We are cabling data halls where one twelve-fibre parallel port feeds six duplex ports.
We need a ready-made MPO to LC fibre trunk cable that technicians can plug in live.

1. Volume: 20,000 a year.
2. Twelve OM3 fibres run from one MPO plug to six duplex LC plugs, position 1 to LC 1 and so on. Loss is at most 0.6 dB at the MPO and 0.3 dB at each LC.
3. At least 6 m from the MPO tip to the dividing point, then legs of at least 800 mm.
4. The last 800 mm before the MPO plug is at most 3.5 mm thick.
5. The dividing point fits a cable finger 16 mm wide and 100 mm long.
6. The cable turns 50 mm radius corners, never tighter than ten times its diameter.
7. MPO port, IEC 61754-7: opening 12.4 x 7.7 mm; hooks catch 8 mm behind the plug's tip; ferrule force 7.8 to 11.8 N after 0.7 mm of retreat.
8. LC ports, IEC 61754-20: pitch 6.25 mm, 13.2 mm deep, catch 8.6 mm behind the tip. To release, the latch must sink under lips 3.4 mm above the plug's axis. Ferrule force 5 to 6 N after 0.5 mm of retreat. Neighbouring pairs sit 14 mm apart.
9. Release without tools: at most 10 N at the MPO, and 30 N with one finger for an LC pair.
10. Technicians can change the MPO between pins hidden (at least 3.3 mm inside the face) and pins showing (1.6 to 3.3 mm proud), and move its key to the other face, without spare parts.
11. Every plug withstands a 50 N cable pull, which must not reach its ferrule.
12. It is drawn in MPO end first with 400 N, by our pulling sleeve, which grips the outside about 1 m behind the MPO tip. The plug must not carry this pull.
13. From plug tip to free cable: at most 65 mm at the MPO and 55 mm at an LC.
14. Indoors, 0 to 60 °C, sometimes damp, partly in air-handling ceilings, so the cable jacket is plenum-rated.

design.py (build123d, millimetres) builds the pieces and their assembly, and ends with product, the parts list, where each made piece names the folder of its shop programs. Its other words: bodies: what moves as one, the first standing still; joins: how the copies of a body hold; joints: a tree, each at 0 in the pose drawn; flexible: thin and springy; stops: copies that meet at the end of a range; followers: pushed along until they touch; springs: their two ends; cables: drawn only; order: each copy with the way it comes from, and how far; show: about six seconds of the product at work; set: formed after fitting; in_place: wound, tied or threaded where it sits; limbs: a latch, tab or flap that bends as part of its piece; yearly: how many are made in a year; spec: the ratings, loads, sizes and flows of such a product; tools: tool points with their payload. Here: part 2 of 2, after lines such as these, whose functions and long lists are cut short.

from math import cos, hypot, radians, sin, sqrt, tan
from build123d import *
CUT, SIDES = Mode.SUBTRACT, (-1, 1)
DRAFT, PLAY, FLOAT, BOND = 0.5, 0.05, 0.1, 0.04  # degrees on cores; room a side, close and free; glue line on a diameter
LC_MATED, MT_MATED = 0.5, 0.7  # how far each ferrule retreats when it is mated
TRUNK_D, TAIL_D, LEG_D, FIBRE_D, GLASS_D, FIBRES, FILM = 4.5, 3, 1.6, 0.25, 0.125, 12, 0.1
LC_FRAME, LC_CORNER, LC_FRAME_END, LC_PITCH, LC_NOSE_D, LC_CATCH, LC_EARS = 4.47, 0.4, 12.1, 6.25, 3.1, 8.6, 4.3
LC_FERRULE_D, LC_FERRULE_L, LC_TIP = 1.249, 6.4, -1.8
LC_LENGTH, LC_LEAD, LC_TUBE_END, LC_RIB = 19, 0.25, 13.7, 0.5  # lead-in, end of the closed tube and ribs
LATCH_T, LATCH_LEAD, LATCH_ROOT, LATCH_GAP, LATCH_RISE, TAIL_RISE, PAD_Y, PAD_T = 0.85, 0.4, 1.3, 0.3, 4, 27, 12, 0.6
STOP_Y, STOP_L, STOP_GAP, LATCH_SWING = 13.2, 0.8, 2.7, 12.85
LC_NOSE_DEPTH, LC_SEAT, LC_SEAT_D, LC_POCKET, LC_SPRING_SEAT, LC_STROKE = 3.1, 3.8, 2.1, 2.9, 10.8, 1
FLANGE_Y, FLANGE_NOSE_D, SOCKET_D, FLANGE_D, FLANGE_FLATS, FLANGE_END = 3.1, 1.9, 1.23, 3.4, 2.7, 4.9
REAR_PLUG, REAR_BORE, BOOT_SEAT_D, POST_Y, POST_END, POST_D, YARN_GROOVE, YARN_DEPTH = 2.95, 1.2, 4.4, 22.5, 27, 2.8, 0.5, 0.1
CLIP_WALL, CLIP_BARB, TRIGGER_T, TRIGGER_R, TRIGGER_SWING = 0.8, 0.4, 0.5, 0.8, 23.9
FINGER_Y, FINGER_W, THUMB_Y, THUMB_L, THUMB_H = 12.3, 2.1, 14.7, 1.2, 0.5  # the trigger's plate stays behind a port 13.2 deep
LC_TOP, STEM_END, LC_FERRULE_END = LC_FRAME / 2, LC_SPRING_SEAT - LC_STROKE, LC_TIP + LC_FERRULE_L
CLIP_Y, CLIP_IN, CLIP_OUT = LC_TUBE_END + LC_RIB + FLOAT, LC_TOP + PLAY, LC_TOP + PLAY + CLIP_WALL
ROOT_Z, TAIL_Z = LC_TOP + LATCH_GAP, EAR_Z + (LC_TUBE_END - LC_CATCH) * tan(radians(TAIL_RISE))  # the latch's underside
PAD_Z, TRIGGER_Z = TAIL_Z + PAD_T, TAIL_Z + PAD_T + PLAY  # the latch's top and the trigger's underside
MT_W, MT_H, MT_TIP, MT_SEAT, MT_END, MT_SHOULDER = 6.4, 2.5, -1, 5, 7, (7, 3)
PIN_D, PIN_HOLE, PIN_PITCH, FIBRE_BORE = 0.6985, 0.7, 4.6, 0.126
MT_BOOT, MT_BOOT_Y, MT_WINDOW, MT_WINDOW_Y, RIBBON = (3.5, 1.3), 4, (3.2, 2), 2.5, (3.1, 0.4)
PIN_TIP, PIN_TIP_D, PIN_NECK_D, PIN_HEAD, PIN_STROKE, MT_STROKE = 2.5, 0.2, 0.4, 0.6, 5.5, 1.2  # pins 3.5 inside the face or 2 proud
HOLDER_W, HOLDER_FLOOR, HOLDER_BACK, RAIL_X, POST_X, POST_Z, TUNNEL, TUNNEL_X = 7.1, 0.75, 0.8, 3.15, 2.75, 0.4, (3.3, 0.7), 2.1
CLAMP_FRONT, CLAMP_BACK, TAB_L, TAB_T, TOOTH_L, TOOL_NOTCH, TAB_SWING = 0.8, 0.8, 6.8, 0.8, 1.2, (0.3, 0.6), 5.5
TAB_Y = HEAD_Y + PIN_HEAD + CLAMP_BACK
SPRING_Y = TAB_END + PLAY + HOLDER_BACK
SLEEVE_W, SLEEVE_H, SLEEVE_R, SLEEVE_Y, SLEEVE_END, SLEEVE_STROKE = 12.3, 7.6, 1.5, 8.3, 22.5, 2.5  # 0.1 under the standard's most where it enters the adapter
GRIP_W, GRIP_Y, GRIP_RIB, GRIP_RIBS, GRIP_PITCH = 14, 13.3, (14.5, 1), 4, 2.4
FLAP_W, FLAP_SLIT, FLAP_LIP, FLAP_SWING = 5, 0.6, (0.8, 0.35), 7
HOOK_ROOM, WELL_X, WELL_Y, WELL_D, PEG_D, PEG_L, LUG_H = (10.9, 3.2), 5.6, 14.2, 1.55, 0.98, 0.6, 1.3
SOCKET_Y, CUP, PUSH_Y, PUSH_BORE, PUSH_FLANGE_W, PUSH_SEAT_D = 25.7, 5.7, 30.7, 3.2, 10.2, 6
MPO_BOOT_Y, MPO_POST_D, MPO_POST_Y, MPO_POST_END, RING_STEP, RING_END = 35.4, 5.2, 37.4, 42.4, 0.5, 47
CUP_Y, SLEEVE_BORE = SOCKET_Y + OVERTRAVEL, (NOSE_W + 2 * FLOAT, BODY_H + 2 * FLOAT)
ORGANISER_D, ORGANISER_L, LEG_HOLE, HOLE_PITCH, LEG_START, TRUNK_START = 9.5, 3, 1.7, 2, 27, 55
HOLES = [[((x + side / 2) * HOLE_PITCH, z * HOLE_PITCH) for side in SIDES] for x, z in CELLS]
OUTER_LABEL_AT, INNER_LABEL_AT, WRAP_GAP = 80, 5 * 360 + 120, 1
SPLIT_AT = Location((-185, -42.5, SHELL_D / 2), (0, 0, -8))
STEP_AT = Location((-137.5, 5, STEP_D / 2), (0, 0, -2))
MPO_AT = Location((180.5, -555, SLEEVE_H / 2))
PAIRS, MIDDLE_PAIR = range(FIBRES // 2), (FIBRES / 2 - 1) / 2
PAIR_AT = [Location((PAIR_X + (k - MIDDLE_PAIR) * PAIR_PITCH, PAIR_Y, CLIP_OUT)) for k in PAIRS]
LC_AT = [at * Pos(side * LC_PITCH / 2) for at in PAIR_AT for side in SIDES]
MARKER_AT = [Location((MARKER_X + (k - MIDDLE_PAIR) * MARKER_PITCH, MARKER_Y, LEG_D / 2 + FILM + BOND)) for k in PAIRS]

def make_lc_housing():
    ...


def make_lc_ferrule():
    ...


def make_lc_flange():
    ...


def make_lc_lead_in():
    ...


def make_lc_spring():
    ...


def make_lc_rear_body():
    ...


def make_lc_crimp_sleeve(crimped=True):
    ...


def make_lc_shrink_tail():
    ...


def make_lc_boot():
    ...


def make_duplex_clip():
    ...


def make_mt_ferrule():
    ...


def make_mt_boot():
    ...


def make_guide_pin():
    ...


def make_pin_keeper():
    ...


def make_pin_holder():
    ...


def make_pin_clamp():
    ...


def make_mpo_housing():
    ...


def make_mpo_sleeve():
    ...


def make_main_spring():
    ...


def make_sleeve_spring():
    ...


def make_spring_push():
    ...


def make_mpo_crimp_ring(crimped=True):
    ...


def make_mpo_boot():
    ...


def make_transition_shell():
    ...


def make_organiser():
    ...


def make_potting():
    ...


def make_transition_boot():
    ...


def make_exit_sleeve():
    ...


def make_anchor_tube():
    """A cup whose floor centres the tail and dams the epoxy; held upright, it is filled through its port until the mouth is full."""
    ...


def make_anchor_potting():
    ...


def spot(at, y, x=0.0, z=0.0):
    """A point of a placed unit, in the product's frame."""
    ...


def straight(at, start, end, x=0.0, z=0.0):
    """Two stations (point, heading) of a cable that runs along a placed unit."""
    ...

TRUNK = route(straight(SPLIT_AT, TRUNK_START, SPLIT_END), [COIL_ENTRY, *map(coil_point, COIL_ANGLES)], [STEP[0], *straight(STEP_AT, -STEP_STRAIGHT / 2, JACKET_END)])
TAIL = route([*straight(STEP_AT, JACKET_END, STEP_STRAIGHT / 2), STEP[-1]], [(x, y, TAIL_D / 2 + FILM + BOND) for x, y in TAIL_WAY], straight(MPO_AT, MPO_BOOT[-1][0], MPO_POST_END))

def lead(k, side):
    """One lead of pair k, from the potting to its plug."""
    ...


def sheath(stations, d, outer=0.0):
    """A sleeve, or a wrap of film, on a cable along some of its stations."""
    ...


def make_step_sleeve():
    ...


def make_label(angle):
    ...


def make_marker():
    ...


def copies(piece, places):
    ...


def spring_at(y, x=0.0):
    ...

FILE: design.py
if __name__ == "__main__":
    assembly = Compound(children=[
        *copies(make_marker(), MARKER_AT),  # Leg marker
        make_label(OUTER_LABEL_AT),  # Outer label-1
        make_label(INNER_LABEL_AT),  # Inner label-1
        sheath(TRUNK[-4:-2], TRUNK_D),  # Trunk wrap-1
        sheath(TAIL[2:4], TAIL_D),  # Tail wrap-1
        STEP_AT * make_anchor_tube(),  # Anchor tube-1
        STEP_AT * make_anchor_potting(),  # Anchor potting-1
        make_step_sleeve(),  # Step-down sleeve-1
        SPLIT_AT * make_transition_shell(),  # Transition shell-1
        SPLIT_AT * make_transition_boot(),  # Transition boot-1
        SPLIT_AT * make_organiser(),  # Organiser-1
        SPLIT_AT * make_potting(),  # Potting-1
        SPLIT_AT * make_exit_sleeve(),  # Exit sleeve-1
        MPO_AT * make_mpo_housing(),  # MPO housing-1
        MPO_AT * make_mpo_sleeve(),  # MPO sleeve-1
        *copies(make_sleeve_spring(), [MPO_AT * spring_at(WELL_Y, side * WELL_X) for side in SIDES]),  # Sleeve spring
        MPO_AT * make_mt_ferrule(),  # MT ferrule-1
        MPO_AT * make_mt_boot(),  # MT boot-1
        *copies(make_guide_pin(), [MPO_AT * Pos(side * PIN_PITCH / 2) for side in SIDES]),  # Guide pin
        MPO_AT * make_pin_keeper(),  # Pin keeper-1
        MPO_AT * make_pin_clamp(),  # Pin clamp-1
        MPO_AT * make_pin_holder(),  # Pin holder-1
        MPO_AT * spring_at(SPRING_Y) * make_main_spring(),  # Main spring-1
        MPO_AT * make_spring_push(),  # Spring push-1
        MPO_AT * make_mpo_crimp_ring(),  # MPO crimp ring-1
        MPO_AT * make_mpo_boot(),  # MPO boot-1
        *copies(make_lc_housing(), LC_AT),  # LC housing
        *copies(make_lc_ferrule(), LC_AT),  # LC ferrule
        *copies(make_lc_flange(), LC_AT),  # LC flange
        *copies(make_lc_lead_in(), LC_AT),  # LC lead-in tube
        *copies(make_lc_spring(), [at * spring_at(FLANGE_END) for at in LC_AT]),  # LC spring
        *copies(make_lc_rear_body(), LC_AT),  # LC rear body
        *copies(make_lc_crimp_sleeve(), LC_AT),  # LC crimp sleeve
        *copies(make_lc_shrink_tail(), LC_AT),  # LC shrink tail
        *copies(make_lc_boot(), LC_AT),  # LC boot
        *copies(make_duplex_clip(), PAIR_AT),  # Duplex clip
    ])

AQUA, BLACK, SPRING_WIRE = "#3cb4c3 plastic", "black plastic", "stainless steel 304"
LCS, TABS = range(1, FIBRES + 1), ("left tab", "right tab")
BACK, FRONT, UP, OUT_OF_SPLIT = [0, 1, 0], [0, -1, 0], [0, 0, 1], -TRUNK[0][1]

MADE = {
    "LC housing": ("PA6 V0", BLACK), "LC flange": ("brass C360", "nickel"), "LC spring": (SPRING_WIRE, "stainless steel"), "LC rear body": ("PBT-GF30 V0", "white plastic"),
    "LC crimp sleeve": ("aluminium 3003-H14", "aluminium"), "LC boot": ("TPE V0", AQUA), "Duplex clip": ("PA6 V0", BLACK),
    "MPO housing": ("PA6 V0", BLACK), "MPO sleeve": ("PBT V0", "#48c0bc plastic"), "Sleeve spring": (SPRING_WIRE, "stainless steel"), "Pin clamp": ("PBT V0", "grey plastic"),
    "Pin keeper": ("stainless spring steel 301", "stainless steel"), "Pin holder": ("PBT-GF30 V0", BLACK), "Main spring": (SPRING_WIRE, "stainless steel"), "Spring push": ("PBT-GF30 V0", BLACK),
    "MPO crimp ring": ("aluminium 6061-T4", "aluminium"), "MPO boot": ("TPE V0", BLACK),
    "Transition shell": ("PC-ABS V0", BLACK), "Transition boot": ("TPE V0", BLACK), "Organiser": ("PC-ABS V0", BLACK), "Anchor tube": ("PBT-GF30 V0", BLACK),
}
BOUGHT = {
    **{name: ("wrap-on label film", "PET", "white plastic") for name in ("Leg marker", "Outer label", "Inner label")},
    **{name: ("wrap-on laminating film", "PET", "#b4dce1 plastic") for name in ("Trunk wrap", "Tail wrap")},
    "Step-down sleeve": ("adhesive-lined heat-shrink 8/2", "polyolefin", BLACK), "Exit sleeve": ("adhesive-lined heat-shrink 16/4", "polyolefin", BLACK),
    "LC shrink tail": ("thin-wall heat-shrink 4/1", "polyolefin", BLACK),
    **{name: ("two-part epoxy potting resin", "epoxy", "#c89632 plastic") for name in ("Potting", "Anchor potting")},
    "MT ferrule": ("MT ferrule, 12 fibres, multimode", "PPS-GF40", "dark grey plastic"), "MT boot": ("MT ferrule boot", "rubber", "black rubber"),
    "Guide pin": ("MT guide pin 0.6985, long, with a neck", "stainless steel 420", "stainless steel"), "LC lead-in tube": ("PTFE tubing 0.9 x 0.6", "PTFE", "white plastic"),
    "LC ferrule": ("zirconia ferrule 1.25 x 6.4", "ceramic", "white plastic"),
}


def each(name, count=FIBRES):
    return [f"{name}-{n}" for n in range(1, count + 1)]


def on(names, way=FRONT, travel=30):
    return {"put": names, "from": way, "travel": travel}


def slide(name, moves, start, end, parent="harness", **more):
    return {"name": name, "type": "slide", "on": parent, "moves": moves, "at": more.pop("at", spot(MPO_AT, MT_END)), "axis": BACK, "range": [start, end], **more}


def stops(joint, *ends):
    return [{"joint": joint, "at": at, "between": pair} for at, *pair in ends]


def spring(copy, body, at, moving, fixed, x=0.0):
    return {"copy": copy, "from": [body, spot(at, moving, x)], "to": ["harness", spot(at, fixed, x)]}


def cable(d, stations, finish=AQUA):
    return {"d": d, "finish": finish, "through": [["harness", *station] for station in stations]}


def fibre(d, at, *stations):
    """A length of one fibre inside a plug; each station is (body, y, x, z)."""
    return {"d": d, "finish": "white plastic", "through": [[body, spot(at, *place), BACK] for body, *place in stations]}


def mt_fibre(n):
    """Fibre n: glass in its bore, then coated, as a ribbon into the holder's tunnel and gathered in two layers at the jacket."""
    x, z = (n - (FIBRES + 1) / 2) * FIBRE_D, (-1) ** n * FIBRE_D / 2
    return [fibre(GLASS_D, MPO_AT, ("MT", MT_TIP, x), ("MT", MT_WINDOW_Y, x)),
            fibre(FIBRE_D, MPO_AT, ("MT", MT_WINDOW_Y, x), ("MT", TAB_Y, x), ("harness", MPO_POST_END, x / 2, z))]


def lc_fibre(n):
    at, body = LC_AT[n - 1], f"LC {n}"
    return [fibre(GLASS_D, at, (body, LC_TIP), (body, LC_FERRULE_END)), fibre(FIBRE_D, at, (body, LC_FERRULE_END), ("harness", POST_END))]


def unlatched(share):
    return {"release": share * SLEEVE_STROKE, **{f"trigger {k + 1}": share * TRIGGER_SWING for k in PAIRS}}


def mated(share):
    return {"MT retreat": share * MT_MATED, **{f"LC retreat {n}": share * LC_MATED for n in LCS}}


product = {
    "name": "MPO to six duplex LC fibre trunk harness",
    "yearly": 20000,
    "pieces": {
        **{name: {"folder": name.lower().replace(" ", "_"), "material": material, "finish": finish, **({"set": True} if "crimp" in name else {})} for name, (material, finish) in MADE.items()},
        **{name: {"bought": what, "material": material, "finish": finish, "flexible": material in ("PET", "polyolefin")} for name, (what, material, finish) in BOUGHT.items()},
    },
    "bodies": {
        "harness": ["Transition shell-1"], "sleeve": ["MPO sleeve-1"], "MT": ["MT ferrule-1", "MT boot-1", "Pin holder-1"], "pins": ["Pin clamp-1", "Pin keeper-1", *each("Guide pin", 2)],
        **{f"LC {n}": [f"LC {name}-{n}" for name in ("ferrule", "flange", "lead-in tube")] for n in LCS},
    },
    "joins": [
        ["Anchor tube-1", "Anchor potting-1", "glue"], ["Anchor tube-1", "Step-down sleeve-1", "glue"],
        *[[f"{name}-1", "Transition shell-1", how] for name, how in (("Potting", "glue"), ("Organiser", "glue"), ("Exit sleeve", "glue"), ("Transition boot", "press"))],
        ["MPO crimp ring-1", "Spring push-1", "crimp"], ["MPO boot-1", "Spring push-1", "press"], ["MPO housing-1", "Spring push-1", "snap"], ["MT boot-1", "MT ferrule-1", "glue"], ["MPO sleeve-1", "MPO housing-1", "snap"],
        *[[f"LC {a}-{n}", f"LC {b}-{n}", how] for n in LCS for a, b, how in (("ferrule", "flange", "press"), ("lead-in tube", "flange", "press"), ("housing", "rear body", "snap"), ("crimp sleeve", "rear body", "crimp"), ("shrink tail", "crimp sleeve", "press"), ("boot", "rear body", "press"))],
        *[[f"Duplex clip-{(n + 1) // 2}", f"LC housing-{n}", "snap"] for n in LCS],
    ],
    "joints": [
        slide("release", "sleeve", 0, SLEEVE_STROKE), slide("MT retreat", "MT", 0, MT_STROKE),
        slide("gender", "pins", -PIN_STROKE, 0, "MT", after=dict.fromkeys(TABS, TAB_SWING), holds_by=["Pin clamp-1", "Pin holder-1"]),
        *[slide(f"LC retreat {n}", f"LC {n}", 0, LC_STROKE, at=spot(at, LC_SEAT)) for n, at in zip(LCS, LC_AT)],
    ],

    "limbs": [
        *[{"name": f"latch {n}", "of": f"LC housing-{n}", "box": [[-LC_TOP, LATCH_ROOT, ROOT_Z - PLAY], [LC_TOP, LC_TUBE_END + PLAY, PAD_Z + PLAY]],
           "at": spot(LC_AT[n - 1], LATCH_ROOT, 0, ROOT_Z + LATCH_T / 2), "axis": [-1, 0, 0], "range": [0, LATCH_SWING]} for n in LCS],
        *[{"name": f"trigger {k + 1}", "of": f"Duplex clip-{k + 1}", "box": [[-LC_PITCH, FINGER_Y - FLOAT, CLIP_OUT + TRIGGER_T], [LC_PITCH, LC_LENGTH + PLAY, 2 * TRIGGER_Z]],
           "at": spot(PAIR_AT[k], LC_LENGTH - TRIGGER_T / 2, 0, CLIP_OUT + TRIGGER_T), "axis": [1, 0, 0], "range": [0, TRIGGER_SWING]} for k in PAIRS],
        *[{"name": tab, "of": "Pin clamp-1", "box": [[side * RAIL_X - TAB_T, TAB_Y + PLAY, -MT_H], [side * RAIL_X + TAB_T, SPRING_Y, MT_H]],
           "at": spot(MPO_AT, TAB_Y + PLAY, side * (HOLDER_W - TAB_T) / 2, 1), "axis": [0, 0, side], "range": [0, TAB_SWING]} for tab, side in zip(TABS, SIDES)],
        {"name": "flap", "of": "MPO sleeve-1", "box": [[-(FLAP_W + FLAP_SLIT) / 2, GRIP_Y + FLAP_SLIT / 2, 0], [(FLAP_W + FLAP_SLIT) / 2, SLEEVE_END + PLAY, SLEEVE_H]],
         "at": spot(MPO_AT, GRIP_Y + FLAP_SLIT / 2, 0, (SLEEVE_H + SLEEVE_BORE[1]) / 4), "axis": [1, 0, 0], "range": [0, FLAP_SWING]},
    ],
    "followers": [{"joint": f"latch {n}", "between": [f"latch {n}", f"trigger {(n + 1) // 2}"], "toward": -1} for n in LCS],
    "stops": [
        *stops("release", (0, "flap", "MPO housing-1"), (SLEEVE_STROKE, "MPO sleeve-1", "MPO housing-1")),
        *stops("MT retreat", (0, "MT ferrule-1", "MPO housing-1"), (MT_STROKE, "Pin holder-1", "Spring push-1")),
        *stops("gender", (-PIN_STROKE, "Pin clamp-1", "MT ferrule-1"), (0, "Pin clamp-1", "Pin holder-1")),
        *[stop for n in LCS for stop in stops(f"LC retreat {n}", (0, f"LC flange-{n}", f"LC housing-{n}"), (LC_STROKE, f"LC flange-{n}", f"LC rear body-{n}"))],
        *[stop for n in LCS for stop in stops(f"latch {n}", (LATCH_SWING, f"latch {n}", f"LC housing-{n}"))],
        *[stop for tab in TABS for stop in stops(tab, (TAB_SWING, tab, "Pin holder-1"))],
    ],
    "springs": [
        spring("Main spring-1", "MT", MPO_AT, SPRING_Y, PUSH_Y),
        *[spring(copy, "sleeve", MPO_AT, WELL_Y, SLEEVE_END, side * WELL_X) for copy, side in zip(each("Sleeve spring", 2), SIDES)],
        *[spring(f"LC spring-{n}", f"LC {n}", at, FLANGE_END, LC_SPRING_SEAT) for n, at in zip(LCS, LC_AT)],
    ],
    "cables": [  # the yarn under crimps and in the potting, and the epoxy in the ferrules, are not drawn
        cable(TRUNK_D, TRUNK), cable(TAIL_D, TAIL), *[cable(LEG_D, lead(k, side)) for k in PAIRS for side in SIDES],
        *[cable(FIBRE_D, [straight(SPLIT_AT, TRUNK_START, 0, x / 4, z / 4)[0], straight(SPLIT_AT, LEG_START, 0, x, z)[0]], "white plastic") for x, z in sum(HOLES, [])],
        *[length for n in LCS for length in mt_fibre(n) + lc_fibre(n)],
    ],
    "order": [  # all that surrounds a cable is threaded on first and slid into place, and heat-shrink is shrunk there
        {"put": ["Transition shell-1"]}, on(["Transition boot-1"], -OUT_OF_SPLIT), on(["Organiser-1"], OUT_OF_SPLIT), {"put": ["Potting-1"], "in_place": "poured"}, on(["Exit sleeve-1"], OUT_OF_SPLIT),
        on(["Anchor tube-1"], UP), {"put": ["Anchor potting-1"], "in_place": "poured"}, {"put": ["Step-down sleeve-1"], "in_place": "threaded"},
        on(["Spring push-1"], UP), on(["Main spring-1"]),
        {"group": "pins", "steps": [{"put": ["Pin keeper-1"]}, *[on([pin], [side, 0, 0]) for pin, side in zip(each("Guide pin", 2), SIDES)]]},
        {"group": "MT", "steps": [{"put": ["Pin holder-1"]}, on(["@pins"], UP), on(["Pin clamp-1"], UP), on(["MT boot-1"]), on(["MT ferrule-1"])]},
        on(["@MT"]), on(["MPO housing-1"], travel=40), on(["MPO crimp ring-1"], BACK), on(["MPO boot-1"], BACK),
        {"group": "sleeve", "steps": [{"put": ["MPO sleeve-1"]}, on(each("Sleeve spring", 2), BACK)]}, on(["@sleeve"]),
        {"group": "ferrules", "steps": [{"put": each("LC flange")}, on(each("LC ferrule")), on(each("LC lead-in tube"), BACK)]},
        on(each("LC rear body"), UP), on(each("LC spring")), on(["@ferrules"]), on(each("LC housing")),
        *[on(each(f"LC {name}"), BACK) for name in ("crimp sleeve", "shrink tail")], *[on(each("LC boot")[k::2], BACK) for k in (0, 1)],
        on(each("Duplex clip", 6), UP, 12),
        {"put": [*each("Leg marker", 6), "Outer label-1", "Inner label-1", "Trunk wrap-1", "Tail wrap-1"], "in_place": "wound"},
    ],
    "show": [
        {"move": unlatched(1), "seconds": 1.4}, {"move": mated(1), "seconds": 1}, {"move": unlatched(0), "seconds": 1},
        {"move": unlatched(1), "seconds": 1.4}, {"move": {**unlatched(0), **mated(0)}, "seconds": 1.2},
    ],
    "spec": {
        "mates": [["MPO housing-1", "MPO plug"], ["MT ferrule-1", "MT ferrule"], ["LC housing-1", "LC duplex plug"]],
        "swap": {"pull": BACK, "grip": "MPO sleeve-1", "release": "release", "tools": False},  # the MPO end; each LC pair is freed by its trigger
        "loads": [{"on": copy, "newtons": 50, "way": BACK} for copy in ("MPO crimp ring-1", "LC crimp sleeve-1")],
    },
}
